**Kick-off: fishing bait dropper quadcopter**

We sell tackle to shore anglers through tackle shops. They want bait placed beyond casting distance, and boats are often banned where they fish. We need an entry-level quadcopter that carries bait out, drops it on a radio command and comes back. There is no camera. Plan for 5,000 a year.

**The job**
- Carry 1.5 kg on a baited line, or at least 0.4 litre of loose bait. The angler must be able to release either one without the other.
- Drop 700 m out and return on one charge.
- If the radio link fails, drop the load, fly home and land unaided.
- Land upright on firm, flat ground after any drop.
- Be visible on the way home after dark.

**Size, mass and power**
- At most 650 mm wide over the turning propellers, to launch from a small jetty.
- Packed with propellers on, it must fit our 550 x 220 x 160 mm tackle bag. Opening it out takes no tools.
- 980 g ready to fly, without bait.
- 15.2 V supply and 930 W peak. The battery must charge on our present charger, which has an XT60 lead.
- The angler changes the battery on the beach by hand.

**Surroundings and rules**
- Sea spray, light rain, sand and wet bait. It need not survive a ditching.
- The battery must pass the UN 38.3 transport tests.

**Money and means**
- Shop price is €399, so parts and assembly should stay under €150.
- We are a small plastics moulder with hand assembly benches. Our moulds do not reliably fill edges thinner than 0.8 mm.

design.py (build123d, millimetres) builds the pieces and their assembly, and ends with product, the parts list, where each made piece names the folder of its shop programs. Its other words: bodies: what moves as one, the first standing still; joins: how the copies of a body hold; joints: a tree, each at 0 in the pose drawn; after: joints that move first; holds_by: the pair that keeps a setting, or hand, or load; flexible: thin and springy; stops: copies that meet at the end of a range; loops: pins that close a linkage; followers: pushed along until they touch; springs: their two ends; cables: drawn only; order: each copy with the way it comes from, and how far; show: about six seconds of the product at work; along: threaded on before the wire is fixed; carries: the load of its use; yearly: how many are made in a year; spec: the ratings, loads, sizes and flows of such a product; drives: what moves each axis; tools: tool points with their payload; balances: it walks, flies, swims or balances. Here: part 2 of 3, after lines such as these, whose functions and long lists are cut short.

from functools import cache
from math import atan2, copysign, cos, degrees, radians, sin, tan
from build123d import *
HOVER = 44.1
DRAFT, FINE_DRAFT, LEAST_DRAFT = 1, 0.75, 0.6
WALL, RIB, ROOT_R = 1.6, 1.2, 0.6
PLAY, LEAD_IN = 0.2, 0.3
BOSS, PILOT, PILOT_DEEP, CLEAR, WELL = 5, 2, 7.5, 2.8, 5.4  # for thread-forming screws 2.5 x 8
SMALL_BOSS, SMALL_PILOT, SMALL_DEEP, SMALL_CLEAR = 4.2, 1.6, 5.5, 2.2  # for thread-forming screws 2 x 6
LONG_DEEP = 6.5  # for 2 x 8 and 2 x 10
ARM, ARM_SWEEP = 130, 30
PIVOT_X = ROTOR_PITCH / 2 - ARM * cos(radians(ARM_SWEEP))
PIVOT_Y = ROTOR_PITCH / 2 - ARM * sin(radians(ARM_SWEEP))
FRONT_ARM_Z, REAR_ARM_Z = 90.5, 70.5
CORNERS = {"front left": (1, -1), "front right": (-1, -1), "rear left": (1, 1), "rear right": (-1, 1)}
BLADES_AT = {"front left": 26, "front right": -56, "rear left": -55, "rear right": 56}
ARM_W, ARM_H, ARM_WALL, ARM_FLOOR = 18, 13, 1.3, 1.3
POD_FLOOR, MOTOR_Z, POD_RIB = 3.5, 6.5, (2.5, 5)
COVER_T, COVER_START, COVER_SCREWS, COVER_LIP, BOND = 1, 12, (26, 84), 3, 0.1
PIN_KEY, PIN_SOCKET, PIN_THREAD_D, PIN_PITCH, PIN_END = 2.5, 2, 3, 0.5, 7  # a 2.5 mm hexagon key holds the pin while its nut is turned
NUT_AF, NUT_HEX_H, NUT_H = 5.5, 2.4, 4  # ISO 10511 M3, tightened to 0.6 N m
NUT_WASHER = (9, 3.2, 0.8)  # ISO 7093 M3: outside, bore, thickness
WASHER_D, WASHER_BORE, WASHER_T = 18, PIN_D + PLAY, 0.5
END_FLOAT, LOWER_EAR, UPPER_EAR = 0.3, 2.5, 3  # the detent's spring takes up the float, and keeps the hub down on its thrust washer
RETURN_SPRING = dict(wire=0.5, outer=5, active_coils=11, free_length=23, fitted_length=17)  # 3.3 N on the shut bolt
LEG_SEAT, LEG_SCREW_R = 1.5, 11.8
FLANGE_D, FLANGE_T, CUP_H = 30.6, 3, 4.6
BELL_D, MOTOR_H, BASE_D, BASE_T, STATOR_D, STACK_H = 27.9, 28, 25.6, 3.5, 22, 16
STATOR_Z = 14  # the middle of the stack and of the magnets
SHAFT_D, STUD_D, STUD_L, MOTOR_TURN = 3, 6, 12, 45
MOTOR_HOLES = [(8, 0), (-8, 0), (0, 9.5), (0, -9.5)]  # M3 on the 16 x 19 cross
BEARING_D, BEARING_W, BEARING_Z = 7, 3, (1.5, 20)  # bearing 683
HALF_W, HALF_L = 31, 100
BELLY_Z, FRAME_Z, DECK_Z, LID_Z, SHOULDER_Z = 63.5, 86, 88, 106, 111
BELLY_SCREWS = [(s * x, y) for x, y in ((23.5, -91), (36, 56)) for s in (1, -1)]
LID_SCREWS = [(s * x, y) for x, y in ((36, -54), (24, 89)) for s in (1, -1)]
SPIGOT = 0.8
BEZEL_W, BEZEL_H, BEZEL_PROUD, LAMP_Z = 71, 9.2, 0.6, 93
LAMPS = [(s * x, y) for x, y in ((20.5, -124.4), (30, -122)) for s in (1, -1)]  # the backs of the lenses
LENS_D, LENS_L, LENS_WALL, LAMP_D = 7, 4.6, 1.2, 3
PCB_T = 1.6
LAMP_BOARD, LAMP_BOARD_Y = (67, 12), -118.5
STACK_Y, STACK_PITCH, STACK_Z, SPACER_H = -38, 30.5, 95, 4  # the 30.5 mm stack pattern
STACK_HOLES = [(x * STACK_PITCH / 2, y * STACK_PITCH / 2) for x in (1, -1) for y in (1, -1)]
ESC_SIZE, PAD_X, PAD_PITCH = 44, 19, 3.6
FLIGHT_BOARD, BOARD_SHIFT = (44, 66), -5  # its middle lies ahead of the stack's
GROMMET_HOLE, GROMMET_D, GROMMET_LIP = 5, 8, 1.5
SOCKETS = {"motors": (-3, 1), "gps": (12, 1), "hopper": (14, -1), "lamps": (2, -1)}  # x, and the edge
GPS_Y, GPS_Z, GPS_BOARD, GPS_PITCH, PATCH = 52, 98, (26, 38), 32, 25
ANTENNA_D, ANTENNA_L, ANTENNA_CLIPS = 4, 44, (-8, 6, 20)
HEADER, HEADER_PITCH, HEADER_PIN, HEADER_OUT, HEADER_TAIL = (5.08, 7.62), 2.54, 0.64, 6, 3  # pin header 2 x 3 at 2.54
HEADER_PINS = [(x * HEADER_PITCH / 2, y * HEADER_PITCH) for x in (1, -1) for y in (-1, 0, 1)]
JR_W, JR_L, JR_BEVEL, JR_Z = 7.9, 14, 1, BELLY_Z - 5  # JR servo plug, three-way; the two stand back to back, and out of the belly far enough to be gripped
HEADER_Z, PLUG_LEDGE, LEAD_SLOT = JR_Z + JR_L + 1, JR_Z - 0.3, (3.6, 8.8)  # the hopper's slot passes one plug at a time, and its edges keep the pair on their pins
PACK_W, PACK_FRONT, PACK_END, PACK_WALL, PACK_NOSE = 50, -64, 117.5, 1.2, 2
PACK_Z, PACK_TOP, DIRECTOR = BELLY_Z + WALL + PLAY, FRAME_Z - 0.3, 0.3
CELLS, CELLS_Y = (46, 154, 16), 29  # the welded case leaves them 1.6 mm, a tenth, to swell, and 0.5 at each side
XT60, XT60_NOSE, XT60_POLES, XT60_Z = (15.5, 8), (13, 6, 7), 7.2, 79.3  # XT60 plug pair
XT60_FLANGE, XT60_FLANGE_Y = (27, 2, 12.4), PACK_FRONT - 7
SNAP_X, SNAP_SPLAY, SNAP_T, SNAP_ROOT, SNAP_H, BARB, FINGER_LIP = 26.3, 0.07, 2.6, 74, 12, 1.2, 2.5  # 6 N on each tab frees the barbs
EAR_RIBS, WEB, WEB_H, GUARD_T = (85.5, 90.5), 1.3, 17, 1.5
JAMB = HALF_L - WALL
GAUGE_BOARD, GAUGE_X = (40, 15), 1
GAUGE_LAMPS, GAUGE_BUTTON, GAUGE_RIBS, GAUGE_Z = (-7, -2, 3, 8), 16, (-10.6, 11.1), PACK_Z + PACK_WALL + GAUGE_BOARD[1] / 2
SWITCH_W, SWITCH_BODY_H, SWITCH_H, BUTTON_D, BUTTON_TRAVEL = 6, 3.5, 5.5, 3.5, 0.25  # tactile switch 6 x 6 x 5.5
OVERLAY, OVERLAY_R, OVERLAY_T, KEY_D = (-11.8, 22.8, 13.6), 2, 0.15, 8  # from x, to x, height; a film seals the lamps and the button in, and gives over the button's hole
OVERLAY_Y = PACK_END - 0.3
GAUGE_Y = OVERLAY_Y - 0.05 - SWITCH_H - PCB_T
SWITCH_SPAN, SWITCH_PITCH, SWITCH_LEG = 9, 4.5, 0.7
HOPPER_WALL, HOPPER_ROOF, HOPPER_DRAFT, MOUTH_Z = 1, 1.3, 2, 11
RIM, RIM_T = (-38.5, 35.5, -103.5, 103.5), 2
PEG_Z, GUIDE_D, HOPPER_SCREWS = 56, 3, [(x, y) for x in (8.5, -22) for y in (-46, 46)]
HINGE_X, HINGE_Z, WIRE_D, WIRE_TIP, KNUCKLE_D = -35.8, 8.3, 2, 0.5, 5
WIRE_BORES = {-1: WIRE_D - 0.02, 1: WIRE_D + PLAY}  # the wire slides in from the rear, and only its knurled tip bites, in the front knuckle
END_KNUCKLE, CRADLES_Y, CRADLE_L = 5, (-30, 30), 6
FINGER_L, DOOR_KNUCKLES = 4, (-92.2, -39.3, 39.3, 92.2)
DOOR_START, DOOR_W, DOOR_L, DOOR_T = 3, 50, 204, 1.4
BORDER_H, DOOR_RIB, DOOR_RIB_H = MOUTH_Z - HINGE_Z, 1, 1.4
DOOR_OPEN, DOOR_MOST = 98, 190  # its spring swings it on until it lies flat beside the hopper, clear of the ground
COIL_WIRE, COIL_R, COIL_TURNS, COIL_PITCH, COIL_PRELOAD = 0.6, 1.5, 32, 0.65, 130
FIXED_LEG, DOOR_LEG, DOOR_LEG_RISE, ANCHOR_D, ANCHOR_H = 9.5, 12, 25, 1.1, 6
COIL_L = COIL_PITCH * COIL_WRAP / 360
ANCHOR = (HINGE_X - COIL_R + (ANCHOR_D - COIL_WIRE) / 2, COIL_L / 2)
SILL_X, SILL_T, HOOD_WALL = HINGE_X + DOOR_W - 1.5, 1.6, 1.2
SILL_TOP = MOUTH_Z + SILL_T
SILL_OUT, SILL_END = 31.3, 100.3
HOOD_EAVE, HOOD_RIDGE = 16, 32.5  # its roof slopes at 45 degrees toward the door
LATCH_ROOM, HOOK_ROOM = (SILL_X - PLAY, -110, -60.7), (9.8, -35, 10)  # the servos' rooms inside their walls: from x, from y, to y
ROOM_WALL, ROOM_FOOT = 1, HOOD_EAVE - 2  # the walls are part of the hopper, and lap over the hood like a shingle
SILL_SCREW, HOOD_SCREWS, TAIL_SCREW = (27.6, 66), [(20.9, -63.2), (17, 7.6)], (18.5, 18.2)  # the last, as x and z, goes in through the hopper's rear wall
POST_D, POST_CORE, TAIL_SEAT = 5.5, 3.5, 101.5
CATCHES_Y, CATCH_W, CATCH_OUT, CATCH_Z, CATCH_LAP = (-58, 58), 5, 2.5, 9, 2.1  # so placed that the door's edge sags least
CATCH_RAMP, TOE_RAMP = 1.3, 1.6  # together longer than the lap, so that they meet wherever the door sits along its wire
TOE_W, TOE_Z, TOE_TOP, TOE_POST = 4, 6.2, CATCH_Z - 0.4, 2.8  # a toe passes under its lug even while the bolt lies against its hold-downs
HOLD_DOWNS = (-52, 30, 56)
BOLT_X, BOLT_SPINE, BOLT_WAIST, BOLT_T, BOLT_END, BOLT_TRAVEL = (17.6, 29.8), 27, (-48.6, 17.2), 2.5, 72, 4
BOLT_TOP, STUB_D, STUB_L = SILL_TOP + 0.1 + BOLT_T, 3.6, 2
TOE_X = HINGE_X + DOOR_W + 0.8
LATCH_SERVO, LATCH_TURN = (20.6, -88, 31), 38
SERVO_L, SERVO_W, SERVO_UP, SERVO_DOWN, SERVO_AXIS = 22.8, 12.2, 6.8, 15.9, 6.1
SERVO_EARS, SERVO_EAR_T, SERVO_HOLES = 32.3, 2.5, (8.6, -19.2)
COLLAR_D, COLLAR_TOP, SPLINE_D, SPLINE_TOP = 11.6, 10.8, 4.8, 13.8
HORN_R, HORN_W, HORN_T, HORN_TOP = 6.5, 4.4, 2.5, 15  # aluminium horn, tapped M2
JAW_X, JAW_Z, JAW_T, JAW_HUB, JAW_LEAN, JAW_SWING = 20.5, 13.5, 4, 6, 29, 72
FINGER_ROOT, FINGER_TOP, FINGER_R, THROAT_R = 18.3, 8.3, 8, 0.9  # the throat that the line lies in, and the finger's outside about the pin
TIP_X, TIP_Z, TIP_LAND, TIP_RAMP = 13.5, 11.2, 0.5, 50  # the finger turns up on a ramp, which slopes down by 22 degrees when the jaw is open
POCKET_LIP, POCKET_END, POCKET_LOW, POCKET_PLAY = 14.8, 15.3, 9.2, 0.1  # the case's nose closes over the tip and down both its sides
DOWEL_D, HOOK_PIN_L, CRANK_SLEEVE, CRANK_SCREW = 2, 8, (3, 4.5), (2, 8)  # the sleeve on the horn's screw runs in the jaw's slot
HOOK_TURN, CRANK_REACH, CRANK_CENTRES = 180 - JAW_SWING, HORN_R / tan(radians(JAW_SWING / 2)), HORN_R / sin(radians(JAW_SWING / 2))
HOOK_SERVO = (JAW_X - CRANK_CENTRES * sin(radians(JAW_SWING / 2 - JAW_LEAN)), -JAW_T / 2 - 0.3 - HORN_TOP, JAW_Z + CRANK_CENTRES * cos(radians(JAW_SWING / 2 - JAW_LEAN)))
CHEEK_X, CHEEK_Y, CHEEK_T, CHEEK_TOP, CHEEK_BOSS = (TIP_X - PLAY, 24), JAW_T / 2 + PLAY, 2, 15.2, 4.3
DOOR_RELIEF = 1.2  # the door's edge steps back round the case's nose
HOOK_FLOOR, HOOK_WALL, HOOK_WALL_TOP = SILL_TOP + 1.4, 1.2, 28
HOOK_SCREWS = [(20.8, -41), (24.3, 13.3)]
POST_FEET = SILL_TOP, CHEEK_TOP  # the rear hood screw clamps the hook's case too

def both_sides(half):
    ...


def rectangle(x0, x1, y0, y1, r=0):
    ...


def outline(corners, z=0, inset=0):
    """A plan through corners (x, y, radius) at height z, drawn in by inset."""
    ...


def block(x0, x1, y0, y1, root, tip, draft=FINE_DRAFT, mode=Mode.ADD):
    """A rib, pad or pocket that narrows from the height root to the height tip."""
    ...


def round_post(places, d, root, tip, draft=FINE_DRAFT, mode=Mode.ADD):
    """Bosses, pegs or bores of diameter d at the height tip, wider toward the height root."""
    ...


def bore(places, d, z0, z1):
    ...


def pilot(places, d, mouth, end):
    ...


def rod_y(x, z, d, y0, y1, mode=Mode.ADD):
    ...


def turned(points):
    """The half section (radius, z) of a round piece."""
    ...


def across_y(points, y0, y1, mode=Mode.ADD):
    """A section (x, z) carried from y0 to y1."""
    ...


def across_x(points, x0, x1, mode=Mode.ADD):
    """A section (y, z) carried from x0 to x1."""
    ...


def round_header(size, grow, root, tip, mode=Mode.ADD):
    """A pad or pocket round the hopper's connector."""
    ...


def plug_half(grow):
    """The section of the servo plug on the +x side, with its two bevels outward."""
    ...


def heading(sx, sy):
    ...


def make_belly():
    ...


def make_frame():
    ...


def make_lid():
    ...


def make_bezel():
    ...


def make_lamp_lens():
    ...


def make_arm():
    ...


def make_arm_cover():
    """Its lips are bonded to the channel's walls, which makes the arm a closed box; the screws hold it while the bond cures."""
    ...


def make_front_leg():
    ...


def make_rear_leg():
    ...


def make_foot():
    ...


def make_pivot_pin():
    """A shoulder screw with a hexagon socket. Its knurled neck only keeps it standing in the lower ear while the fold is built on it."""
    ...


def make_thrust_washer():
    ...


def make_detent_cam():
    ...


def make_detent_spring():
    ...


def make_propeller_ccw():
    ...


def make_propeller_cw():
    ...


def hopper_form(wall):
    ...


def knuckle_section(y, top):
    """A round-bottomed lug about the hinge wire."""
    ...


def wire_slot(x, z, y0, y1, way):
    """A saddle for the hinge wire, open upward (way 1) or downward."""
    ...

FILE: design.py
def over_hood(inset):
    """The section (x, z) of all that lies above the hood's roof, or above a face so far under it."""
    eave, ridge = HOOD_EAVE - 1.4 * inset, HOOD_RIDGE - inset
    return [(SILL_X, eave), (SILL_X + ridge - eave, ridge), (40, ridge), (40, BELLY_Z), (0, BELLY_Z), (0, eave)]


def make_hopper():
    roof = BELLY_Z - HOPPER_ROOF
    root = ROOM_WALL + (roof - ROOM_FOOT) * tan(radians(LEAST_DRAFT))
    with BuildPart() as hopper:
        add(hopper_form(0))
        extrude(outline(rectangle(*RIM, 1.5), MOUTH_Z), amount=RIM_T)
        x, z = TAIL_SCREW  # a pad for the tail screw's head
        block(x - WELL, x + WELL, HALF_L - 1, TAIL_SEAT + LEAD_IN, MOUTH_Z + RIM_T, z + WELL / 2 + 1, HOPPER_DRAFT)
        add(hopper_form(HOPPER_WALL), mode=Mode.SUBTRACT)
        for s in (1, -1):
            extrude(knuckle_section(s * (RIM[3] - END_KNUCKLE / 2), MOUTH_Z + RIM_T), amount=END_KNUCKLE / 2, both=True)
            rod_y(HINGE_X, HINGE_Z, WIRE_BORES[s], s * (RIM[3] - END_KNUCKLE), s * RIM[3], Mode.SUBTRACT)
        for y in CRADLES_Y:
            extrude(knuckle_section(y, MOUTH_Z), amount=CRADLE_L / 2, both=True)
            wire_slot(HINGE_X, HINGE_Z, y - CRADLE_L / 2, y + CRADLE_L / 2, 1)
        x, y = ANCHOR  # takes the door spring's fixed leg
        block(RIM[0], -HALF_W - 1.2, y - 1.6, y + 1.6, MOUTH_Z + RIM_T, MOUTH_Z + ANCHOR_H)
        bore([ANCHOR], ANCHOR_D, MOUTH_Z, MOUTH_Z + ANCHOR_H)
        with BuildPart():  # the servos' rooms are walled up to the roof, so there is no seam or ledge where the bait lies as it is filled
            for x, y0, y1 in (LATCH_ROOM, HOOK_ROOM):
                block(x - root, 40, y0 - root, y1 + root, roof, ROOM_FOOT, LEAST_DRAFT)
                block(x, 45, y0, y1, ROOM_FOOT, roof, LEAST_DRAFT, Mode.SUBTRACT)
            for x, y in HOOD_SCREWS:  # each post is joined fully to the wall behind it
                block(x - POST_D / 2, x + POST_D / 2, y, y + POST_D / 2 + 0.6, roof, ROOM_FOOT, LEAST_DRAFT)
            add(hopper_form(HOPPER_WALL / 2), mode=Mode.INTERSECT)
            (_, eave), *slope = over_hood(-0.1)[:3]
            across_y([(SILL_X - 0.1, MOUTH_Z), (SILL_X - 0.1, eave - 0.1), *slope, (40, MOUTH_Z)], -HALF_L, HALF_L, Mode.SUBTRACT)
        for post, foot in zip(HOOD_SCREWS, POST_FEET):  # the sill is screwed to these from below
            round_post([post], POST_D, roof, foot, LEAST_DRAFT)
            round_post([post], POST_CORE, BELLY_Z, foot + PILOT_DEEP, LEAST_DRAFT, Mode.SUBTRACT)
            pilot([post], PILOT, foot, foot + PILOT_DEEP)
        rod_y(*TAIL_SCREW, CLEAR, SILL_END - 1, RIM[3], Mode.SUBTRACT)  # the tail screw's hole and seat
        rod_y(*TAIL_SCREW, WELL, TAIL_SEAT, RIM[3], Mode.SUBTRACT)
        x, ear, z = HOOK_SERVO  # a fork takes the upper ear of the hook's servo, and holds it down in its cradle
        top, middle, gap = z + SERVO_L - SERVO_AXIS + 0.1, ear + SERVO_EAR_T / 2, SERVO_EAR_T / 2 + PLAY
        block(x - 0.8, x + 0.8, middle - 5, middle + 5, roof, top, LEAST_DRAFT)
        fork = [(gap + 0.6, top), (gap, top + 1), (gap - 0.1, top + (SERVO_EARS - SERVO_L) / 2 + 0.5)]
        across_x([(middle + y, z) for y, z in fork] + [(middle - y, z) for y, z in reversed(fork)], x - 2, x + 2, Mode.SUBTRACT)
        # sockets for the belly's pegs and guide pin, and a well for the servos' plugs
        round_post(HOPPER_SCREWS, BOSS + 3, roof, PEG_Z - HOPPER_ROOF)
        x, y = HOPPER_SCREWS[1]  # a rib carries the latch's load to the peg that has no wall near it
        block(x + BOSS / 2 + 1, HALF_W - 0.6, y - RIB / 2, y + RIB / 2, roof, PEG_Z - 1)
        round_post(HOPPER_SCREWS, BOSS + PLAY, BELLY_Z, PEG_Z, mode=Mode.SUBTRACT)
        round_post([(0, 0)], GUIDE_D + 3, roof, PEG_Z - PLAY - HOPPER_ROOF)
        round_post([(0, 0)], GUIDE_D + 2 * PLAY, BELLY_Z, PEG_Z - PLAY, mode=Mode.SUBTRACT)
        bore(HOPPER_SCREWS, CLEAR, PEG_Z - 2, BELLY_Z)
        round_header(HEADER, 1 + RIB, roof, PLUG_LEDGE - RIB)
        round_header(HEADER, 1, BELLY_Z, PLUG_LEDGE, Mode.SUBTRACT)
        round_header(LEAD_SLOT, 0, PLUG_LEDGE - RIB, PLUG_LEDGE, Mode.SUBTRACT)
    return hopper.part


def door_leg(along, under=0):
    """A point (x, z) on the spring's moving leg, or under it, about the hinge with the door shut."""
    point = Vector(along, -COIL_R - under).rotate(Axis.Z, DOOR_LEG_RISE)
    return point.X, point.Y


def make_door():
    """About its hinge, lying shut."""
    panel = rectangle(DOOR_START, DOOR_W, -DOOR_L / 2, DOOR_L / 2)
    bay_w, bay_l = DOOR_W - DOOR_START - WALL, (DOOR_L - WALL) / 2
    with BuildPart() as door:
        extrude(outline(panel), amount=-DOOR_T)
        extrude(outline(panel), amount=BORDER_H, taper=DRAFT)
        extrude(outline(panel, BORDER_H, WALL), amount=-BORDER_H, taper=DRAFT, mode=Mode.SUBTRACT)
        block(DOOR_START + 1, DOOR_W - 1, -WALL / 2, WALL / 2, 0, BORDER_H - 0.4, 0)  # cross rib
        with BuildSketch():  # a star of ribs in each bay
            with Locations(*[((DOOR_START + DOOR_W) / 2, s * bay_l / 2) for s in (1, -1)]):
                Rectangle(bay_w, DOOR_RIB)
                Rectangle(DOOR_RIB, bay_l)
                for s in (1, -1):
                    Rectangle(Vector(bay_w, bay_l).length - 1, DOOR_RIB, rotation=s * degrees(atan2(bay_l, bay_w)))
        extrude(amount=DOOR_RIB_H)
        edge, half = DOOR_W - DOOR_RELIEF, CHEEK_Y + CHEEK_T + 2 * PLAY  # the border steps back round the hook
        block(edge - WALL, DOOR_W - 1, -half - WALL, half + WALL, 0, BORDER_H, DRAFT)
        block(edge, DOOR_W + 1, -half, half, BORDER_H, -DOOR_T, 0, Mode.SUBTRACT)
        stop = Vector(RIM[0] - HINGE_X, BORDER_H).rotate(Axis.Z, DOOR_MOST)  # meets the hopper's rim when the door is right open
        gaps = sorted([(y, CRADLE_L / 2 + 0.3) for y in CRADLES_Y] + [(0, COIL_L / 2 + 1)])
        ends = [DOOR_KNUCKLES[0] - 1.5 * FINGER_L, *[y + s * half for y, half in gaps for s in (-1, 1)], DOOR_KNUCKLES[-1] + 1.5 * FINGER_L]
        for y0, y1 in zip(ends[::2], ends[1::2]):  # an apron under the wire closes the hinge's gap
            across_y([(-1.2, -1.2), (-1.2, -2.2), (0.6, -2.45), (stop.X, stop.Y), (DOOR_START + 2, -DOOR_T), (DOOR_START + 1, -1.2)], y0, y1)
        for y in DOOR_KNUCKLES:
            with BuildSketch(Plane.XZ.offset(-y)):
                Circle(KNUCKLE_D / 2 - 0.1)
                Polygon((0, 0), (0, -DOOR_T), (DOOR_START + 1, -DOOR_T), (DOOR_START + 1, 2), (0, 2), align=None)
            extrude(amount=1.5 * FINGER_L, both=True)
            for k, way in ((-1, -1), (0, 1), (1, -1)):  # saddles over and under the wire in turn
                wire_slot(0, 0, y + (k - 0.5) * FINGER_L, y + (k + 0.5) * FINGER_L, way)
        y, (near, far) = -COIL_L / 2, (door_leg(along, COIL_WIRE / 2) for along in (1, DOOR_LEG + 1))  # the spring's leg bears on a wedge
        block(DOOR_START + 1, far[0] - 2.5, y - DOOR_RIB / 2, y + DOOR_RIB / 2, 0, far[1], 0)
        across_y([near, far, (near[0], far[1])], y - RIB / 2, y + RIB / 2, Mode.SUBTRACT)
        for y in CATCHES_Y:  # lugs with a ramp that pushes the bolt aside as the door is shut; their tips pass the door's edge
            low, high, side = CATCH_Z - HINGE_Z, BORDER_H - 0.1, CATCH_W / 2
            across_x([(y - side, low), (y + side, low), (y + side, high - CATCH_RAMP), (y + side - CATCH_RAMP, high), (y - side, high)], DOOR_W - 0.5, DOOR_W + CATCH_OUT)
    return door.part


def make_hinge_wire():
    with BuildPart() as wire:
        round_post([(0, 0)], WIRE_D, 0, 2 * RIM[3], 0)
        chamfer(wire.edges().filter_by(GeomType.CIRCLE), WIRE_TIP)
    return wire.part


def shut_to_open(x, z):
    point = Vector(x, z).rotate(Axis.Z, -DOOR_OPEN)
    return point.X, point.Y


def make_door_spring():
    (x0, z0), (x1, z1) = (shut_to_open(*door_leg(along)) for along in (0, DOOR_LEG))
    end, thick = COIL_L / 2, COIL_WIRE + 0.04
    with BuildPart() as spring:
        rod_y(0, 0, 2 * COIL_R + thick, -end - thick / 2, end + thick / 2)
        rod_y(0, 0, 2 * COIL_R - thick, -end - thick, end + thick, Mode.SUBTRACT)
        round_post([(-COIL_R, end)], COIL_WIRE, 0, FIXED_LEG, 0)
        with Locations(Plane((x0, -end, z0), z_dir=(x1 - x0, 0, z1 - z0))):
            Cylinder(COIL_WIRE / 2, DOOR_LEG, align=(Align.CENTER, Align.CENTER, Align.MIN))
    return spring.part


APRON = HOOK_ROOM[0] + PLAY, HOOK_ROOM[1] + PLAY, HOOK_ROOM[2] - PLAY  # the sill is wider under the hook's room
SILL_PLAN = [(x, y, 0) for x, y in ((SILL_X, -SILL_END), (SILL_OUT, -SILL_END), (SILL_OUT, SILL_END), (SILL_X, SILL_END),
                                    (SILL_X, APRON[2]), (APRON[0], APRON[2]), (APRON[0], APRON[1]), (SILL_X, APRON[1]))]
ROOFS = ((LATCH_ROOM[2] - PLAY - HOOD_WALL, APRON[1] + HOOD_WALL), (APRON[2] - HOOD_WALL, 110))  # each reaches a little way into the rooms
SPRING_X = sum(BOLT_X) / 2


@cache
def hood_form(wall, roofs=((-110, 110),)):
    """The hood's outside, or with a wall the room in it, which is open upward between the roofs."""
    with BuildPart() as form:
        extrude(outline(SILL_PLAN, SILL_TOP, wall), amount=HOOD_RIDGE + wall - SILL_TOP, taper=HOPPER_DRAFT)
        for y0, y1 in roofs:
            across_y(over_hood(wall), y0, y1, Mode.SUBTRACT)
    return form.part

def make_latch_hood():
    """A low roof over the bolt that sheds the bait toward the door; it is open only inside the servos' rooms."""
    roof, (x, z) = HOOD_RIDGE, TAIL_SCREW
    with BuildPart() as hood:
        add(hood_form(0))
        block(x - BOSS / 2, x + BOSS / 2, SILL_END - 2, SILL_END + 0.15, SILL_TOP, z + 1, HOPPER_DRAFT)  # bears on the hopper's rear wall
        add(hood_form(HOOD_WALL, ROOFS), mode=Mode.SUBTRACT)
        block(0, 40, -110, ROOFS[0][0], roof, HOOD_EAVE, mode=Mode.SUBTRACT)  # a low frame round the latch's servo
        with BuildPart():  # bosses and ribs, trimmed to the walls
            round_post([SILL_SCREW], SMALL_BOSS, roof, SILL_TOP, LEAST_DRAFT)
            block(SILL_SCREW[0], SILL_OUT, SILL_SCREW[1] - 1.4, SILL_SCREW[1] + 1.4, roof, SILL_TOP)
            round_post(HOOK_SCREWS, SMALL_BOSS, roof, CHEEK_TOP, LEAST_DRAFT)
            for y in HOLD_DOWNS:  # hold the bolt down
                block(BOLT_X[0] + 3.4, SILL_OUT, y - 0.9, y + 0.9, roof, BOLT_TOP + PLAY, LEAST_DRAFT)
            y = BOLT_END + 13  # keeps the spring in its trough
            block(BOLT_X[0] + 3.4, SILL_OUT, y - 0.9, y + 0.9, roof, BOLT_TOP + 2.8, LEAST_DRAFT)
            block(x - BOSS / 2 - 0.2, x + BOSS / 2 + 0.2, SILL_END - PILOT_DEEP - RIB - 0.2, SILL_END, roof, z - BOSS / 2, LEAST_DRAFT)
            add(hood_form(HOOD_WALL / 2), mode=Mode.INTERSECT)
        pilot([SILL_SCREW], SMALL_PILOT, SILL_TOP, SILL_TOP + SMALL_DEEP)
        pilot(HOOK_SCREWS, SMALL_PILOT, CHEEK_TOP, CHEEK_TOP + LONG_DEEP)
        rod_y(x, z, PILOT, SILL_END - PILOT_DEEP, RIM[3], Mode.SUBTRACT)
        bore(HOOD_SCREWS, POST_D + 3 * PLAY, SILL_TOP, roof)
    return hood.part


def make_latch_base():
    x, y, z = LATCH_SERVO
    posts, seat = [(x, y - hole) for hole in SERVO_HOLES], BOLT_END + RETURN_SPRING["fitted_length"]
    with BuildPart() as base:
        extrude(outline(SILL_PLAN, MOUTH_Z), amount=SILL_T)
        round_post(posts, SMALL_BOSS, SILL_TOP, z - SERVO_EAR_T)
        pilot(posts, SMALL_PILOT, z - SERVO_EAR_T, z - SERVO_EAR_T - LONG_DEEP)
        round_post(posts, 2, MOUTH_Z, z - SERVO_EAR_T - LONG_DEEP - RIB, mode=Mode.SUBTRACT)
        block(SPRING_X - 4, SPRING_X + 4, seat, seat + 2, SILL_TOP, BOLT_TOP + 2.6)  # the spring's seat and trough
        for s in (1, -1):
            block(SPRING_X + s * 2.8, SPRING_X + s * 3.9, seat - 7, seat + 1, SILL_TOP, BOLT_TOP + 1.5)
        for y in CATCHES_Y:  # slots for the bolt's toes, which the bolt covers
            near = y + CATCH_W / 2 - CATCH_LAP
            block(BOLT_X[0] - 0.3, 2 * BOLT_X[0] + TOE_POST - TOE_X + PLAY, near - 0.4, near + TOE_W + BOLT_TRAVEL + 0.4, MOUTH_Z, SILL_TOP, 0, Mode.SUBTRACT)
        cheek = CHEEK_Y + CHEEK_T + PLAY  # window for the hook's cheeks and its jaw
        block(CHEEK_X[0] - PLAY, CHEEK_X[1] + PLAY, -cheek, cheek, MOUTH_Z, SILL_TOP, 0, Mode.SUBTRACT)
        block(JAW_X, JAW_X + FINGER_R + 0.3, -CHEEK_Y - PLAY, CHEEK_Y + PLAY, MOUTH_Z, SILL_TOP, 0, Mode.SUBTRACT)
        x, half = JAW_X + FINGER_R + 0.3, 12  # a keel makes up for the window
        across_x([(-half - 4, MOUTH_Z), (-half, MOUTH_Z - 2.4), (half, MOUTH_Z - 2.4), (half + 4, MOUTH_Z)], x, x + SILL_T)
        for s in (1, -1):  # lugs that locate the hook's case and shut its pin in
            block(JAW_X - DOWEL_D / 2, JAW_X + DOWEL_D / 2, s * cheek, s * (cheek + 1.6), SILL_TOP, HOOK_FLOOR, 0)
        bore([SILL_SCREW, *HOOK_SCREWS], SMALL_CLEAR, MOUTH_Z, SILL_TOP)
        bore(HOOD_SCREWS, CLEAR, MOUTH_Z, SILL_TOP)
    return base.part


def make_latch_bolt():
    """Two toes reach down through the sill and under the door's lugs; the waist passes the hook."""
    low, start, (x0, x1) = BOLT_TOP - BOLT_T, LATCH_SERVO[1] + HORN_W / 2 + 0.05, BOLT_X
    nose, shoulder = HOOD_SCREWS[0][0] + POST_D / 2 + 0.35, CATCHES_Y[0] - 2
    with BuildPart() as bolt:
        for y in CATCHES_Y:
            near = y + CATCH_W / 2 - CATCH_LAP
            block(TOE_X - 0.1, x0 + TOE_POST, near - 0.1, near + TOE_W, BOLT_TOP, TOE_Z)
            block(TOE_X - 2, x0, near - 2, near + TOE_W + 2, BOLT_TOP, TOE_TOP, mode=Mode.SUBTRACT)
            chamfer(bolt.edges().sort_by_distance(((TOE_X + x0) / 2, near, TOE_TOP))[0], LEAD_IN)  # leads the toe in under its lug
            across_x([(near - 0.1, TOE_Z), (near + TOE_RAMP, TOE_Z), (near - 0.1, TOE_Z + TOE_RAMP + 0.1)], TOE_X - 1, x1, Mode.SUBTRACT)
        plan = [(nose, start, 0), (x1, start, 0), (x1, BOLT_END, 0), (x0, BOLT_END, 0), (x0, BOLT_WAIST[1], 0), (BOLT_SPINE, BOLT_WAIST[1], 0.5),
                (BOLT_SPINE, BOLT_WAIST[0], 0.5), (x0, BOLT_WAIST[0], 0), (x0, shoulder, 0), (nose, shoulder, 0)]
        extrude(outline(plan, low), amount=BOLT_T)
        block(nose + 0.5, x1 - 0.4, start, start + 2.5, BOLT_TOP, BOLT_TOP + 3, 0)  # the horn pushes here
        block(SPRING_X - 3, SPRING_X + 3, BOLT_END - 2, BOLT_END, BOLT_TOP, BOLT_TOP + 2.5, 0)
        rod_y(SPRING_X, BOLT_TOP, STUB_D, BOLT_END, BOLT_END + STUB_L)
        (x, y), reach = SILL_SCREW, SMALL_BOSS / 2 + 0.05  # the hood's boss ends the stroke both ways
        block(x - reach - PLAY, SILL_OUT, y - reach - BOLT_TRAVEL - 0.1, y + reach, low, BOLT_TOP, 0, Mode.SUBTRACT)
    return bolt.part


# ---- Line release

def make_hook_case():
    """It lies on the sill: a cradle for the servo, and two cheeks for the jaw's pin, which end in a pocket for the finger's tip."""
    x, ear, z = HOOK_SERVO
    side, edge, bed = SERVO_W / 2 + 0.05, BOLT_SPINE - 0.3, z - SERVO_AXIS - 0.05
    left, tab, front = x - side - HOOK_WALL - PLAY, BOLT_X[0] + PLAY, ROOFS[0][1] + PLAY
    first, last, way, outer = HOOK_SCREWS[0][1] - 2.8, HOOK_SCREWS[1][1] + 2.8, DOWEL_D / 2 + PLAY, CHEEK_Y + CHEEK_T
    plan = [(left, front, 0), (tab, front, 0), (tab, first, 1), (edge, first, 1), (edge, last, 1), (JAW_X + way, last, 1), (JAW_X + way, outer, 0), (left, outer, 0)]
    over_tip, slope = TIP_Z + POCKET_PLAY, tan(radians(TIP_RAMP))
    knee = TIP_X + TIP_LAND + POCKET_PLAY / 2
    low = over_tip - (POCKET_LIP - knee) * slope
    lip = [(CHEEK_X[0], over_tip), (knee, over_tip), (POCKET_LIP, low), (POCKET_END, low + (POCKET_END - POCKET_LIP) / slope)]
    with BuildPart() as case:
        extrude(outline(plan, SILL_TOP), amount=HOOK_FLOOR - SILL_TOP)
        extrude(outline([(JAW_X + way, outer, 0), (edge, outer, 0), *plan[4:6]], HOOK_FLOOR), amount=CHEEK_TOP - HOOK_FLOOR)  # carries the load to the near screw
        round_post(HOOK_SCREWS[:1], BOSS, HOOK_FLOOR, CHEEK_TOP)
        post_x, post_y = HOOD_SCREWS[1]  # a lug under the hopper's post takes the line's pull straight up to the roof
        extrude(outline(rectangle(post_x - POST_D / 2, JAW_X - way, CHEEK_Y + 0.5, post_y + POST_D / 2, 0.5), SILL_TOP), amount=CHEEK_TOP - SILL_TOP)
        bore([(post_x, post_y)], CLEAR, SILL_TOP, CHEEK_TOP)
        block(JAW_X - way, JAW_X + way, -outer - 2, last, SILL_TOP, HOOK_FLOOR, 0, Mode.SUBTRACT)  # the pin's way in
        block(left, left + 2, ear + SERVO_UP - 1, outer, HOOK_FLOOR, CHEEK_TOP, 0)  # a beam ties both cheeks to the cradle
        for s in (1, -1):
            block(x + s * side, x + s * (side + HOOK_WALL + PLAY), ear - 9, ear + SERVO_UP, HOOK_FLOOR, HOOK_WALL_TOP, LEAST_DRAFT)
            y0, y1 = sorted((s * CHEEK_Y, s * outer))
            block(*CHEEK_X, y0, y1, MOUTH_Z, SILL_TOP, 0)
            block(left, edge, y0, y1, SILL_TOP, CHEEK_TOP, 0)
            rod_y(JAW_X, JAW_Z, CHEEK_BOSS, y0, y1)
            block(CHEEK_X[0], POCKET_END, y0, y1, MOUTH_Z, POCKET_LOW, 0)
        for y in (ear - 0.05 - RIB, ear + SERVO_EAR_T + 0.05):  # the servo rests on these, with its lower ear between them
            block(x - side - 0.5, x + side + 0.5, y, y + RIB, HOOK_FLOOR, bed)
        block(x - side, x + side, ear - 0.05, ear + SERVO_EAR_T + 0.05, SILL_TOP, HOOK_FLOOR, 0, Mode.SUBTRACT)
        block(POCKET_END, edge, -CHEEK_Y, CHEEK_Y, SILL_TOP, HOOK_FLOOR, 0, Mode.SUBTRACT)
        across_y(lip + [(POCKET_END, SILL_TOP), (CHEEK_X[0], SILL_TOP)], -CHEEK_Y, CHEEK_Y)  # the pocket's roof comes down over the ramp, and the line stops at its end
        rod_y(JAW_X, JAW_Z, DOWEL_D + 0.1, -outer, outer, Mode.SUBTRACT)
        bore(HOOK_SCREWS, SMALL_CLEAR, SILL_TOP, CHEEK_TOP)
    return case.part


def make_hook_jaw():
    """Flat, about its pin. The line lies in the throat ahead of the pin, so its pull helps to open the jaw."""
    tip, land, root, top, high = TIP_X - JAW_X, TIP_X + TIP_LAND - JAW_X, FINGER_ROOT - JAW_X, FINGER_TOP - JAW_Z, TIP_Z - JAW_Z
    foot, chin = land + (high - top) / tan(radians(TIP_RAMP)), (tip, -(FINGER_R ** 2 - tip ** 2) ** 0.5)
    nearest = CRANK_CENTRES - HORN_R
    with BuildPart() as jaw:
        with BuildSketch() as plan:
            with BuildLine():
                Polyline((0, -FINGER_R), (JAW_HUB / 2 - 0.3, -0.7), (root, -0.7), (root, top), (foot, top), (land, high), (tip, high), chin)
                RadiusArc(chin, (0, -FINGER_R), -FINGER_R)
            make_face()
            for corner, radius in (((root, top), THROAT_R), ((foot, top), 1.5), ((0, -FINGER_R), 1)):
                fillet(plan.vertices().sort_by_distance((*corner, 0))[0], radius)
            Circle(JAW_HUB / 2)
            with PolarLocations(CRANK_REACH / 2 + 0.1, 1, 90 - JAW_LEAN):
                SlotCenterToCenter(CRANK_REACH + PLAY, JAW_HUB - PLAY)
            with PolarLocations((CRANK_REACH + nearest) / 2, 1, 90 - JAW_LEAN):
                SlotCenterToCenter(CRANK_REACH - nearest + 2 * PLAY, CRANK_SLEEVE[0] + PLAY, mode=Mode.SUBTRACT)
            Circle((DOWEL_D + PLAY) / 2, mode=Mode.SUBTRACT)
        extrude(amount=JAW_T / 2, both=True)
    return jaw.part


# ---- Battery

PACK_PLAN = both_sides([(PACK_W / 2 - PACK_NOSE, PACK_FRONT, 2), (PACK_W / 2, PACK_FRONT + 2 * PACK_NOSE, 2), (PACK_W / 2, PACK_END, 2)])
PACK_SEAM = PACK_TOP - PACK_WALL - DIRECTOR
GAUGE_HOLES = [(x, LAMP_D + PLAY) for x in GAUGE_LAMPS] + [(GAUGE_BUTTON, KEY_D)]


@cache
def tray_form(wall):
    """The tray's outside, or with a wall the room in it; its nose is chamfered to find the bay."""
    with BuildPart() as form:
        extrude(outline(PACK_PLAN, PACK_SEAM, wall), amount=PACK_Z + wall - PACK_SEAM, taper=FINE_DRAFT)
        rise = PACK_NOSE + 1.4 * wall
        across_x([(PACK_FRONT, PACK_Z), (PACK_FRONT + rise, PACK_Z), (PACK_FRONT, PACK_Z + rise)], -PACK_W / 2, PACK_W / 2, Mode.SUBTRACT)
    return form.part


def overlay_outline(grow):
    """Seen from behind, on the floor of its recess."""
    x0, x1, high = OVERLAY
    with BuildSketch(Plane.XZ.offset(-OVERLAY_Y)) as film:
        with Locations(((x0 + x1) / 2, GAUGE_Z)):
            RectangleRounded(x1 - x0 + 2 * grow, high + 2 * grow, OVERLAY_R + grow)
    return film.sketch


def make_gauge_overlay():
    """Smoked polyester that the lamps shine through; its adhesive bears on 2.8 mm or more round every hole."""
    with BuildPart() as overlay:
        extrude(overlay_outline(0), amount=-OVERLAY_T)
    return overlay.part


def make_battery_tray():
    floor, plug, jamb, wall = PACK_Z + PACK_WALL, PACK_FRONT + PACK_WALL, JAMB - 0.15, CELLS_Y - CELLS[1] / 2 - PLAY
    with BuildPart() as tray:
        add(tray_form(0))
        # Snap arms with a barb behind the belly's jamb, and finger tabs with a lip to pull by; as (out from the inner face, y)
        arm = [(SNAP_T, SNAP_ROOT), (SNAP_T, jamb - 5), (SNAP_T + PLAY + BARB, jamb - 0.8), (SNAP_T + PLAY + BARB, jamb), (SNAP_T, jamb), (SNAP_T, PACK_END - 3),
               (SNAP_T + FINGER_LIP, PACK_END - 2), (SNAP_T + FINGER_LIP, PACK_END), (0, PACK_END), (0, SNAP_ROOT + 2)]
        arm = [(PACK_W / 2 - 0.6, SNAP_ROOT - 5), *[(SNAP_X + out + SNAP_SPLAY * (y - SNAP_ROOT), y) for out, y in arm], (PACK_W / 2 - 0.6, SNAP_ROOT + 2)]
        for s in (1, -1):
            extrude(outline([(s * x, y, 0) for x, y in arm], PACK_SEAM), amount=-SNAP_H, taper=FINE_DRAFT)
        add(tray_form(PACK_WALL), mode=Mode.SUBTRACT)
        block(-XT60_NOSE[0] / 2 - PLAY, XT60_NOSE[0] / 2 + PLAY, PACK_FRONT - 1, plug + 1, PACK_SEAM, XT60_Z - XT60_NOSE[1] / 2 - 0.1, mode=Mode.SUBTRACT)
        for s in (1, -1):  # seat and backstops of the socket
            block(s * 5.6, s * 7.1, plug - 0.3, plug + 9, floor, XT60_Z - XT60[1] / 2 - 0.02)
            block(s * 5.9, s * 11, plug + 8.15, plug + 9.9, floor, XT60_Z + 3)
            block(s * 6.2, s * 7.9, plug + 9, wall - 0.5, floor, XT60_Z + 2)
        block(0.6 - PACK_W / 2, PACK_W / 2 - 0.6, wall - GUARD_T, wall, floor, floor + 8)
        block(OVERLAY[0] - 1, PACK_W / 2 - 1, OVERLAY_Y - PACK_WALL - 0.1, OVERLAY_Y - 0.6, floor, GAUGE_Z + OVERLAY[2] / 2 + 1)  # keeps the wall whole behind the overlay's recess
        for x in GAUGE_RIBS:  # the gauge board stands against these
            block(x - 0.75, x + 0.75, GAUGE_Y + PCB_T + 0.05, PACK_END - 0.6, floor, GAUGE_Z + 4, LEAST_DRAFT)
        for x, d in GAUGE_HOLES:
            rod_y(x, GAUGE_Z, d, PACK_END - 2, PACK_END, Mode.SUBTRACT)
        extrude(overlay_outline(PLAY), amount=-1, mode=Mode.SUBTRACT)
    return tray.part


def make_battery_lid():
    plug, under, cells_end = PACK_FRONT + PACK_WALL, PACK_TOP - PACK_WALL, CELLS_Y + CELLS[1] / 2
    with BuildPart() as lid:
        extrude(outline(PACK_PLAN, under), amount=PACK_WALL)
        # The energy director, as it is before the weld melts it and the lid sinks onto the tray's rim
        extrude(outline(PACK_PLAN, under, 0.2), amount=-DIRECTOR, taper=45)
        extrude(outline(PACK_PLAN, PACK_SEAM, 0.7), amount=DIRECTOR, taper=45, mode=Mode.SUBTRACT)
        across_x([(PACK_FRONT, PACK_TOP), (PACK_FRONT, PACK_TOP - PACK_WALL / 2), (PACK_FRONT + PACK_WALL, PACK_TOP)], -PACK_W / 2, PACK_W / 2, Mode.SUBTRACT)
        block(-XT60_NOSE[0] / 2, XT60_NOSE[0] / 2, PACK_FRONT, plug - 0.1, under, XT60_Z + XT60_NOSE[1] / 2 + 0.1 + DIRECTOR, 0)
        block(-5, 5, plug + 4, plug + 5, under, XT60_Z + XT60[1] / 2 + DIRECTOR, 0)  # holds the socket down
        inside = PACK_W / 2 - PACK_WALL - 0.1
        for s in (1, -1):  # lips that locate it for the weld
            for y in (plug + 2 * PACK_NOSE, PACK_END - 11):
                block(s * (inside - 1), s * inside, y, y + 8.5, under, under - 2, 0)
        # A bulkhead ends the cells' room, and its ribs back the gauge board against the button's push
        block(GAUGE_X - GAUGE_BOARD[0] / 2, GAUGE_X + GAUGE_BOARD[0] / 2 - 2, cells_end + PLAY, cells_end + PLAY + WEB, under, GAUGE_Z - 2, LEAST_DRAFT)
        for x in (GAUGE_RIBS[0], GAUGE_BUTTON):
            block(x - WEB / 2, x + WEB / 2, cells_end + 0.8, GAUGE_Y - 0.05, under, GAUGE_Z - 2, LEAST_DRAFT)
            block(x - RIB / 2 + 0.1, x + RIB / 2 - 0.1, GAUGE_Y - 1, GAUGE_Y + PCB_T, under, GAUGE_Z + GAUGE_BOARD[1] / 2 + DIRECTOR, 0)
    return lid.part


# ---- Boards

def make_flight_board():
    with BuildPart() as board:
        with BuildSketch():
            with Locations((0, BOARD_SHIFT)):
                RectangleRounded(*FLIGHT_BOARD, 2)
            with Locations(*STACK_HOLES):
                Circle(GROMMET_HOLE / 2, mode=Mode.SUBTRACT)
        extrude(amount=PCB_T)
    return board.part


LAMP_ROW = LAMP_Z - DECK_Z - LAMP_BOARD[1] / 2
LAMP_LEADS = [(x + s * 1.27, LAMP_ROW) for x, _ in LAMPS for s in (1, -1)]


def make_lamp_board():
    with BuildPart() as board:
        with BuildSketch():
            RectangleRounded(*LAMP_BOARD, 1)
            with Locations(*LAMP_LEADS):
                Circle(0.45, mode=Mode.SUBTRACT)
        extrude(amount=PCB_T)
    return board.part


GAUGE_LEADS = [(x - GAUGE_X + s * 1.27, 0) for x in GAUGE_LAMPS for s in (1, -1)]


def make_gauge_board():
    with BuildPart() as board:
        with BuildSketch():
            RectangleRounded(*GAUGE_BOARD, 1)
            with Locations(*GAUGE_LEADS):
                Circle(0.45, mode=Mode.SUBTRACT)
        extrude(amount=PCB_T)
    return board.part


# ---- Bought units

def make_motor_base():
    with BuildPart() as base:
        with BuildSketch():
            Circle(BASE_D / 2)
            with PolarLocations(BASE_D / 2, 4, 45):
                Circle(4.4, mode=Mode.SUBTRACT)
        extrude(amount=BASE_T)
        round_post([(0, 0)], BEARING_D + 1.8, 0, BEARING_Z[1] + BEARING_W, 0)  # bearing tube
        bore(MOTOR_HOLES, 3, 0, BASE_T)
        bore([(0, 0)], BEARING_D - 1, 0, MOTOR_H)
        bore([(0, 0)], BEARING_D, 0, BEARING_Z[0] + BEARING_W)
        bore([(0, 0)], BEARING_D, BEARING_Z[1], MOTOR_H)
    return base.part


def make_motor_stator():
    with BuildPart() as stator:
        with Locations((0, 0, STATOR_Z)):
            Cylinder(STATOR_D / 2, STACK_H)
            Cylinder(STATOR_D / 2 - 1, STACK_H + 3.5)  # the coils stand out above and below
            Cylinder(BEARING_D / 2 + 0.9, MOTOR_H, mode=Mode.SUBTRACT)
            with PolarLocations(STATOR_D / 2 - 2, 12):
                Box(6, 0.9, MOTOR_H, mode=Mode.SUBTRACT)
    return stator.part


def make_motor_bearing():
    with BuildPart() as bearing:
        revolve(turned([(SHAFT_D / 2 + 0.02, 0), (BEARING_D / 2, 0), (BEARING_D / 2, BEARING_W), (SHAFT_D / 2 + 0.02, BEARING_W)]), Axis.Z)
    return bearing.part


def make_motor_bell():
    r, shoulder, rim = BELL_D / 2, MOTOR_H - 4, BASE_T + 0.5
    with BuildPart() as bell:
        revolve(turned([(0, 0), (SHAFT_D / 2, 0), (SHAFT_D / 2, 0.8), (2.6, 0.8), (2.6, 1.4), (SHAFT_D / 2, 1.4),  # shaft with its clip
                        (SHAFT_D / 2, shoulder - 0.9), (2.5, shoulder - 0.9), (5, MOTOR_H - 2), (8, MOTOR_H - 2), (r - 1.2, shoulder - 0.8),
                        (r - 1.2, rim), (r, rim), (r, shoulder), (r - 0.8, shoulder + 0.6), (9, MOTOR_H - 0.8), (7, MOTOR_H), (STUD_D / 2, MOTOR_H),
                        (STUD_D / 2, MOTOR_H + STUD_L - 0.6), (STUD_D / 2 - 0.6, MOTOR_H + STUD_L), (0, MOTOR_H + STUD_L)]), Axis.Z)
        with Locations((0, 0, STATOR_Z)), PolarLocations(r - 1.7, 14):  # magnets
            Box(1.8, 4, STACK_H + 1)
        with BuildSketch(Plane.XY.offset(shoulder - 0.5)):  # air windows
            with PolarLocations(9.8, 8):
                RectangleRounded(4.4, 4.4, 1)
        extrude(amount=5, mode=Mode.SUBTRACT)
    return bell.part


def make_servo_case():
    middle = SERVO_AXIS - SERVO_L / 2
    with BuildPart() as case:
        extrude(outline(rectangle(SERVO_AXIS - SERVO_L, SERVO_AXIS, -SERVO_W / 2, SERVO_W / 2, 0.6), -SERVO_DOWN), amount=SERVO_DOWN + SERVO_UP)
        extrude(outline(rectangle(middle - SERVO_EARS / 2, middle + SERVO_EARS / 2, -SERVO_W / 2, SERVO_W / 2, 1)), amount=SERVO_EAR_T)
        round_post([(0, 0)], COLLAR_D, SERVO_UP, COLLAR_TOP, 0)
        round_post([(-6.6, 0)], 5.6, SERVO_UP, COLLAR_TOP, 0)
        bore([(x, 0) for x in SERVO_HOLES], SMALL_CLEAR, 0, SERVO_EAR_T)
        bore([(0, 0)], SPLINE_D + 0.1, COLLAR_TOP - 4, COLLAR_TOP)
    return case.part


def make_servo_output():
    """The splined shaft with its horn, cut to one arm; the horn's screw lies flush."""
    with BuildPart() as output:
        round_post([(0, 0)], SPLINE_D, COLLAR_TOP - 3.9, SPLINE_TOP, 0)
        round_post([(0, 0)], SPLINE_D + 2.4, COLLAR_TOP + 0.5, HORN_TOP, 0)
        with BuildSketch(Plane.XY.offset(HORN_TOP - HORN_T)):
            with Locations((0, HORN_R / 2)):
                SlotCenterToCenter(HORN_R, HORN_W, rotation=90)
        extrude(amount=HORN_T)
        bore([(0, HORN_R)], CRANK_SCREW[0], HORN_TOP - HORN_T, HORN_TOP)
    return output.part


PADS_Y = [(k - 2.5) * PAD_PITCH for k in range(6)]


def make_speed_controller():
    with BuildPart() as esc:
        with BuildSketch():
            RectangleRounded(ESC_SIZE, ESC_SIZE, 3)
            with Locations(*STACK_HOLES):
                Circle(1.6, mode=Mode.SUBTRACT)
        extrude(amount=PCB_T)
        with Locations((0, 0, PCB_T + 0.5), (0, 0, -0.5)):  # 24 transistors
            with Locations(*[(x, y) for x in (-13, 13) for y in PADS_Y]):
                Box(5, 3, 1)
        with Locations((0, 0, PCB_T + 0.5)), GridLocations(9, 12, 2, 2):  # one commutator chip a channel
            Box(5, 5, 1)
        with Locations(*[(s * (PAD_X + 0.5), y, PCB_T + 0.05) for s in (1, -1) for y in PADS_Y]):  # phase pads
            Box(4.5, 2.6, 0.1)
        with Locations(*[(s * XT60_POLES / 2, 3 - ESC_SIZE / 2, PCB_T + 0.05) for s in (1, -1)]):  # battery pads
            Box(5, 5.5, 0.1)
        with Locations((SOCKETS["motors"][0], ESC_SIZE / 2 - 2.2, PCB_T + 1.5)):  # signal socket
            Box(10, 4.4, 3)
        with Locations(Location((0, -16, -3.1), (0, 90, 0))):  # bulk capacitor
            Cylinder(3.15, 16)
    return esc.part


def make_gps_module():
    with BuildPart() as gps:
        with BuildSketch():
            RectangleRounded(*GPS_BOARD, 2)
        extrude(amount=PCB_T)
        extrude(outline(rectangle(-PATCH / 2, PATCH / 2, -PATCH / 2, PATCH / 2, 2), PCB_T), amount=4)  # ceramic patch
        block(-8, 8, -7, 7, 0, -2.6, 0)  # shielded receiver
        block(4, 12, -GPS_BOARD[1] / 2, 4.4 - GPS_BOARD[1] / 2, 0, -3, 0)  # socket
        bore([(0, s * GPS_PITCH / 2) for s in (1, -1)], SMALL_CLEAR, 0, PCB_T)
    return gps.part


def make_antenna():
    with BuildPart() as antenna:
        revolve(turned([(0, 0), (ANTENNA_D / 2, 0), (ANTENNA_D / 2, ANTENNA_L - 6), (0.6, ANTENNA_L - 5), (0.6, ANTENNA_L), (0, ANTENNA_L)]), Axis.Z)
    return antenna.part


def make_cells():
    with BuildPart() as cells:
        Box(*CELLS, align=(Align.CENTER, Align.CENTER, Align.MIN))
        fillet(cells.edges(), 1.5)
    return cells.part


POLES = [(s * XT60_POLES / 2, 0) for s in (1, -1)]


def make_battery_socket():
    """XT60 socket along z: its nose points up from the body's face at 0."""
    with BuildPart() as socket:
        block(-XT60[0] / 2, XT60[0] / 2, -XT60[1] / 2, XT60[1] / 2, 0, -8, 0)
        block(-XT60_NOSE[0] / 2, XT60_NOSE[0] / 2, -XT60_NOSE[1] / 2, XT60_NOSE[1] / 2, 0, PACK_WALL + XT60_NOSE[2], 0)
        round_post(POLES, 4, -8, -11, 0)
        bore(POLES, 3.5, 1, PACK_WALL + XT60_NOSE[2])
    return socket.part


PLUG_L, PLUG_CUPS = 15.5, 4


def make_battery_plug():
    """XT60 panel plug along z, with its mouth at 0."""
    with BuildPart() as plug:
        block(-XT60[0] / 2, XT60[0] / 2, -XT60[1] / 2, XT60[1] / 2, 0, PLUG_L, 0)
        with Locations((0, 0, PACK_FRONT - 0.1 - XT60_FLANGE_Y)):
            Box(XT60_FLANGE[0], XT60_FLANGE[2], XT60_FLANGE[1])
        block(-XT60_NOSE[0] / 2 - 0.1, XT60_NOSE[0] / 2 + 0.1, -XT60_NOSE[1] / 2 - 0.1, XT60_NOSE[1] / 2 + 0.1, 0, XT60_NOSE[2], 0, Mode.SUBTRACT)
        round_post(POLES, 3.5, 1, PLUG_L + PLUG_CUPS, 0)
    return plug.part


def rubber_grommet(hole, inside, outside, lip):
    r, neck, top = outside / 2, hole / 2, PCB_T + lip
    with BuildPart() as part:
        revolve(turned([(inside / 2, -lip), (r, -lip), (r, 0), (neck, 0), (neck, PCB_T), (r, PCB_T), (r, top), (inside / 2, top)]), Axis.Z)
        fillet(part.edges().filter_by(GeomType.CIRCLE).group_by(SortBy.RADIUS)[-1], 0.5)
    return part.part


def make_grommet():
    return rubber_grommet(GROMMET_HOLE, 3, GROMMET_D, GROMMET_LIP)


def header_pins(places, z0, z1, mode=Mode.ADD):
    with Locations(*[(x, y, (z0 + z1) / 2) for x, y in places]):
        Box(HEADER_PIN, HEADER_PIN, z1 - z0, mode=mode)


def make_hopper_plug():
    """A servo's own JR plug, with its mouths upward; about the middle of the pair."""
    with BuildPart() as plug:
        extrude(outline([(0.02, JR_W / 2, 0), (0.02, -JR_W / 2, 0), *plug_half(0)]), amount=JR_L)
        header_pins(HEADER_PINS[:3], JR_L - HEADER_OUT, JR_L, Mode.SUBTRACT)
    return plug.part


def make_hopper_socket():
    """The bar of the pin header."""
    with BuildPart() as bar:
        Box(*HEADER, HEADER_PITCH, align=(Align.CENTER, Align.CENTER, Align.MIN))
        header_pins(HEADER_PINS, 0, HEADER_PITCH, Mode.SUBTRACT)
    return bar.part


def make_header_pin():
    """Its long end points down, into a plug."""
    with BuildPart() as pin:
        header_pins([(0, 0)], -HEADER_OUT, HEADER_PITCH + HEADER_TAIL)
    return pin.part

def make_power_switch():
    side, span = SWITCH_W / 2, SWITCH_SPAN / 2
    terminal = [(side - 0.3, 1), (side - 0.3, 1.3), (side + 0.7, 1.3), (side + 0.7, 0.3), (span, 0.3), (span, 0), (side + 0.4, 0), (side + 0.4, 1)]
    with BuildPart() as switch:
        block(-side, side, -side, side, 0, SWITCH_BODY_H - 0.4, 0)
        block(0.15 - side, side - 0.15, 0.15 - side, side - 0.15, SWITCH_BODY_H - 0.4, SWITCH_BODY_H, 0)  # the steel cover and its rivets
        round_post([(s * 0.38 * SWITCH_W, t * 0.38 * SWITCH_W) for s in (1, -1) for t in (1, -1)], 0.14 * SWITCH_W, SWITCH_BODY_H, SWITCH_BODY_H + 0.2, 0)
        bore([(0, 0)], BUTTON_D + PLAY, SWITCH_BODY_H - 1.3, SWITCH_BODY_H)
        for s in (1, -1):
            for y in (SWITCH_PITCH / 2, -SWITCH_PITCH / 2):
                across_y([(s * x, z) for x, z in terminal], y - SWITCH_LEG / 2, y + SWITCH_LEG / 2)
    return switch.part


def make_power_button():
    with BuildPart() as button:
        round_post([(0, 0)], BUTTON_D, SWITCH_BODY_H - 0.8, SWITCH_H, 0)
        chamfer(button.edges().group_by(Axis.Z)[-1], 0.15)
    return button.part


def make_hook_pin():
    with BuildPart() as dowel:
        round_post([(0, 0)], DOWEL_D, 0, HOOK_PIN_L, 0)
        chamfer(dowel.edges().filter_by(GeomType.CIRCLE), 0.2)
    return dowel.part


def make_crank_sleeve():
    with BuildPart() as sleeve:
        round_post([(0, 0)], CRANK_SLEEVE[0], 0, CRANK_SLEEVE[1], 0)
        bore([(0, 0)], CRANK_SCREW[0] + 0.1, 0, CRANK_SLEEVE[1])
    return sleeve.part


def make_spacer():
    with BuildPart() as spacer:
        revolve(turned([(1.6, 0), (3, 0), (3, SPACER_H), (1.6, SPACER_H)]), Axis.Z)
    return spacer.part


def make_lamp():
    with BuildPart() as lamp:
        round_post([(0, 0)], LAMP_D, 0, 5.2, 0)
        fillet(lamp.edges().group_by(Axis.Z)[-1], LAMP_D / 2 - 0.1)
        round_post([(0, 0)], LAMP_D + 0.8, 0, 1, 0)
        with Locations((1.27, 0, -2), (-1.27, 0, -2)):
            Box(0.5, 0.5, 4)
    return lamp.part


def make_pivot_nut():
    collar = NUT_AF / 2 - 0.15
    with BuildPart() as nut:
        with BuildSketch():
            RegularPolygon(NUT_AF / 2, 6, major_radius=False)
        extrude(amount=NUT_HEX_H)
        revolve(turned([(0, NUT_HEX_H), (collar, NUT_HEX_H), (collar, NUT_H - 0.4), (collar - 0.4, NUT_H), (0, NUT_H)]), Axis.Z)
        bore([(0, 0)], PIN_THREAD_D, 0, NUT_H)
    return nut.part


def make_nut_washer():
    outside, hole, thick = NUT_WASHER
    with BuildPart() as washer:
        round_post([(0, 0)], outside, 0, thick, 0)
        bore([(0, 0)], hole, 0, thick)
    return washer.part


def make_tapping_screw(d, length):
    head, height = 0.95 * d, 0.83 * d
    with BuildPart() as screw:
        revolve(turned([(0, -length), (0.1 * d, -length), (d / 2, 0.8 * d - length), (d / 2, 0), (head, 0), (head, 0.58 * height), (0.66 * head, height), (0, height)]), Axis.Z)
        with Locations((0, 0, height)), PolarLocations(0, 2, angular_range=180):
            Box(d, 0.22 * d, height, mode=Mode.SUBTRACT)
    return screw.part


def make_cap_screw(d, length, head, key):
    with BuildPart() as screw:
        revolve(turned([(0, -length), (0.38 * d, -length), (d / 2, 0.12 * d - length), (d / 2, 0), (head / 2, 0), (head / 2, 0.9 * d), (head / 2 - 0.1 * d, d), (0, d)]), Axis.Z)
        with BuildSketch(Plane.XY.offset(d)):
            RegularPolygon(key / 2, 6, major_radius=False)
        extrude(amount=-0.55 * d, mode=Mode.SUBTRACT)
    return screw.part


def make_button_screw(d, length, head, key):
    height = 0.55 * d
    with BuildPart() as screw:
        revolve(turned([(0, -length), (0.38 * d, -length), (d / 2, 0.12 * d - length), (d / 2, 0), (head / 2, 0), (head / 2, 0.15 * height),
                        (0.45 * head, 0.4 * height), (0.21 * head, height), (0, height)]), Axis.Z)
        with BuildSketch(Plane.XY.offset(height)):
            RegularPolygon(key / 2, 6, major_radius=False)
        extrude(amount=-0.35 * d, mode=Mode.SUBTRACT)
    return screw.part


# ---- Places

AIR = Pos(0, 0, HOVER)
ARM_Z = {name: FRONT_ARM_Z if sy < 0 else REAR_ARM_Z for name, (sx, sy) in CORNERS.items()}
ARMS = {name: AIR * Pos(sx * PIVOT_X, sy * PIVOT_Y, ARM_Z[name]) * Rot(0, 0, heading(sx, sy)) for name, (sx, sy) in CORNERS.items()}
PIVOTS = {name: AIR * Pos(sx * PIVOT_X, sy * PIVOT_Y, ARM_Z[name] - WASHER_T - LOWER_EAR) for name, (sx, sy) in CORNERS.items()}
MOTORS = {name: arm * Pos(ARM, 0, MOTOR_Z) * Rot(0, 0, MOTOR_TURN) for name, arm in ARMS.items()}
ROTORS = {name: motor * Rot(0, 0, BLADES_AT[name] - heading(*CORNERS[name]) - MOTOR_TURN) for name, motor in MOTORS.items()}
LEGS = {name: arm * Pos(ARM, 0, LEG_SEAT) for name, arm in ARMS.items()}
UPWARD = Rot(180, 0, 0)  # for screws that go in from below
FORWARD = Rot(90, 0, 0)  # a piece's z toward the nose
LATCH_AT = AIR * Location(Plane(LATCH_SERVO, x_dir=(0, -1, 0), z_dir=(0, 0, -1)))
HOOK_AT = AIR * Location(Plane(HOOK_SERVO, x_dir=(0, 0, -1), z_dir=(0, 1, 0)))
HOOK_HORN_AT = HOOK_AT * Rot(0, 0, JAW_LEAN - 180)
JAW_AT = AIR * Pos(JAW_X, 0, JAW_Z) * FORWARD
HINGE_AT = AIR * Pos(HINGE_X, 0, HINGE_Z)
GAUGE_AT = AIR * Pos(GAUGE_X, GAUGE_Y, GAUGE_Z) * Rot(-90, 0, 0)
SWITCH_AT = GAUGE_AT * Pos(GAUGE_BUTTON - GAUGE_X, 0, PCB_T) * Rot(0, 0, 90)
LAMP_BOARD_AT = AIR * Pos(0, LAMP_BOARD_Y + PCB_T, DECK_Z + LAMP_BOARD[1] / 2) * FORWARD
STACK = [AIR * Pos(x, STACK_Y + y, 0) for x, y in STACK_HOLES]
RETURN_L = RETURN_SPRING["fitted_length"]

if __name__ == "__main__":
    arm, cover, front_leg, rear_leg, foot = make_arm(), make_arm_cover(), make_front_leg(), make_rear_leg(), make_foot()
    pin, nut, washer, cam, detent_spring = make_pivot_pin(), make_pivot_nut(), make_thrust_washer(), make_detent_cam(), make_detent_spring()
    base, stator, bearing, bell, motor_screw = make_motor_base(), make_motor_stator(), make_motor_bearing(), make_motor_bell(), make_button_screw(3, 6, 5.7, 2)
    cw, ccw, servo, output = make_propeller_cw(), make_propeller_ccw(), make_servo_case(), make_servo_output()
    grommet, spacer, lamp, lens = make_grommet(), make_spacer(), make_lamp(), make_lamp_lens()
    nut_washer, servo_plug, header_pin = make_nut_washer(), make_hopper_plug(), make_header_pin()
    small_screw, long_screw, hook_screw = (make_tapping_screw(2, length) for length in (6, 8, 10))
    shell_screw, hood_screw, stack_screw = make_tapping_screw(2.5, 8), make_tapping_screw(2.5, 10), make_tapping_screw(2.9, 16)
    assembly = Compound(children=[
        AIR * make_belly(),  # Belly-1
        AIR * make_frame(),  # Frame-1
        AIR * make_lid(),  # Lid-1
        AIR * make_bezel(),  # Bezel-1
        *[AIR * Pos(x, y, DECK_Z + SPIGOT) * shell_screw for x, y in BELLY_SCREWS],  # Belly screw
        *[AIR * Pos(x, y, LID_Z + WALL) * shell_screw for x, y in LID_SCREWS],  # Lid screw
        *[at * arm for at in ARMS.values()],  # Arm
        *[at * Pos(0, 0, ARM_H - COVER_T) * cover for at in ARMS.values()],  # Arm cover
        *[at * Pos(x, 0, ARM_H) * small_screw for at in ARMS.values() for x in COVER_SCREWS],  # Cover screw
        *[LEGS[name] * front_leg for name in ("front left", "front right")],  # Front leg
        *[LEGS[name] * rear_leg for name in ("rear left", "rear right")],  # Rear leg
        *[at * Pos(0, s * LEG_SCREW_R, -FLANGE_T) * UPWARD * long_screw for at in LEGS.values() for s in (1, -1)],  # Leg screw
        *[at * Pos(ARM, 0, -ARM_Z[name]) * foot for name, at in ARMS.items()],  # Foot
        *[at * pin for at in PIVOTS.values()],  # Pivot pin
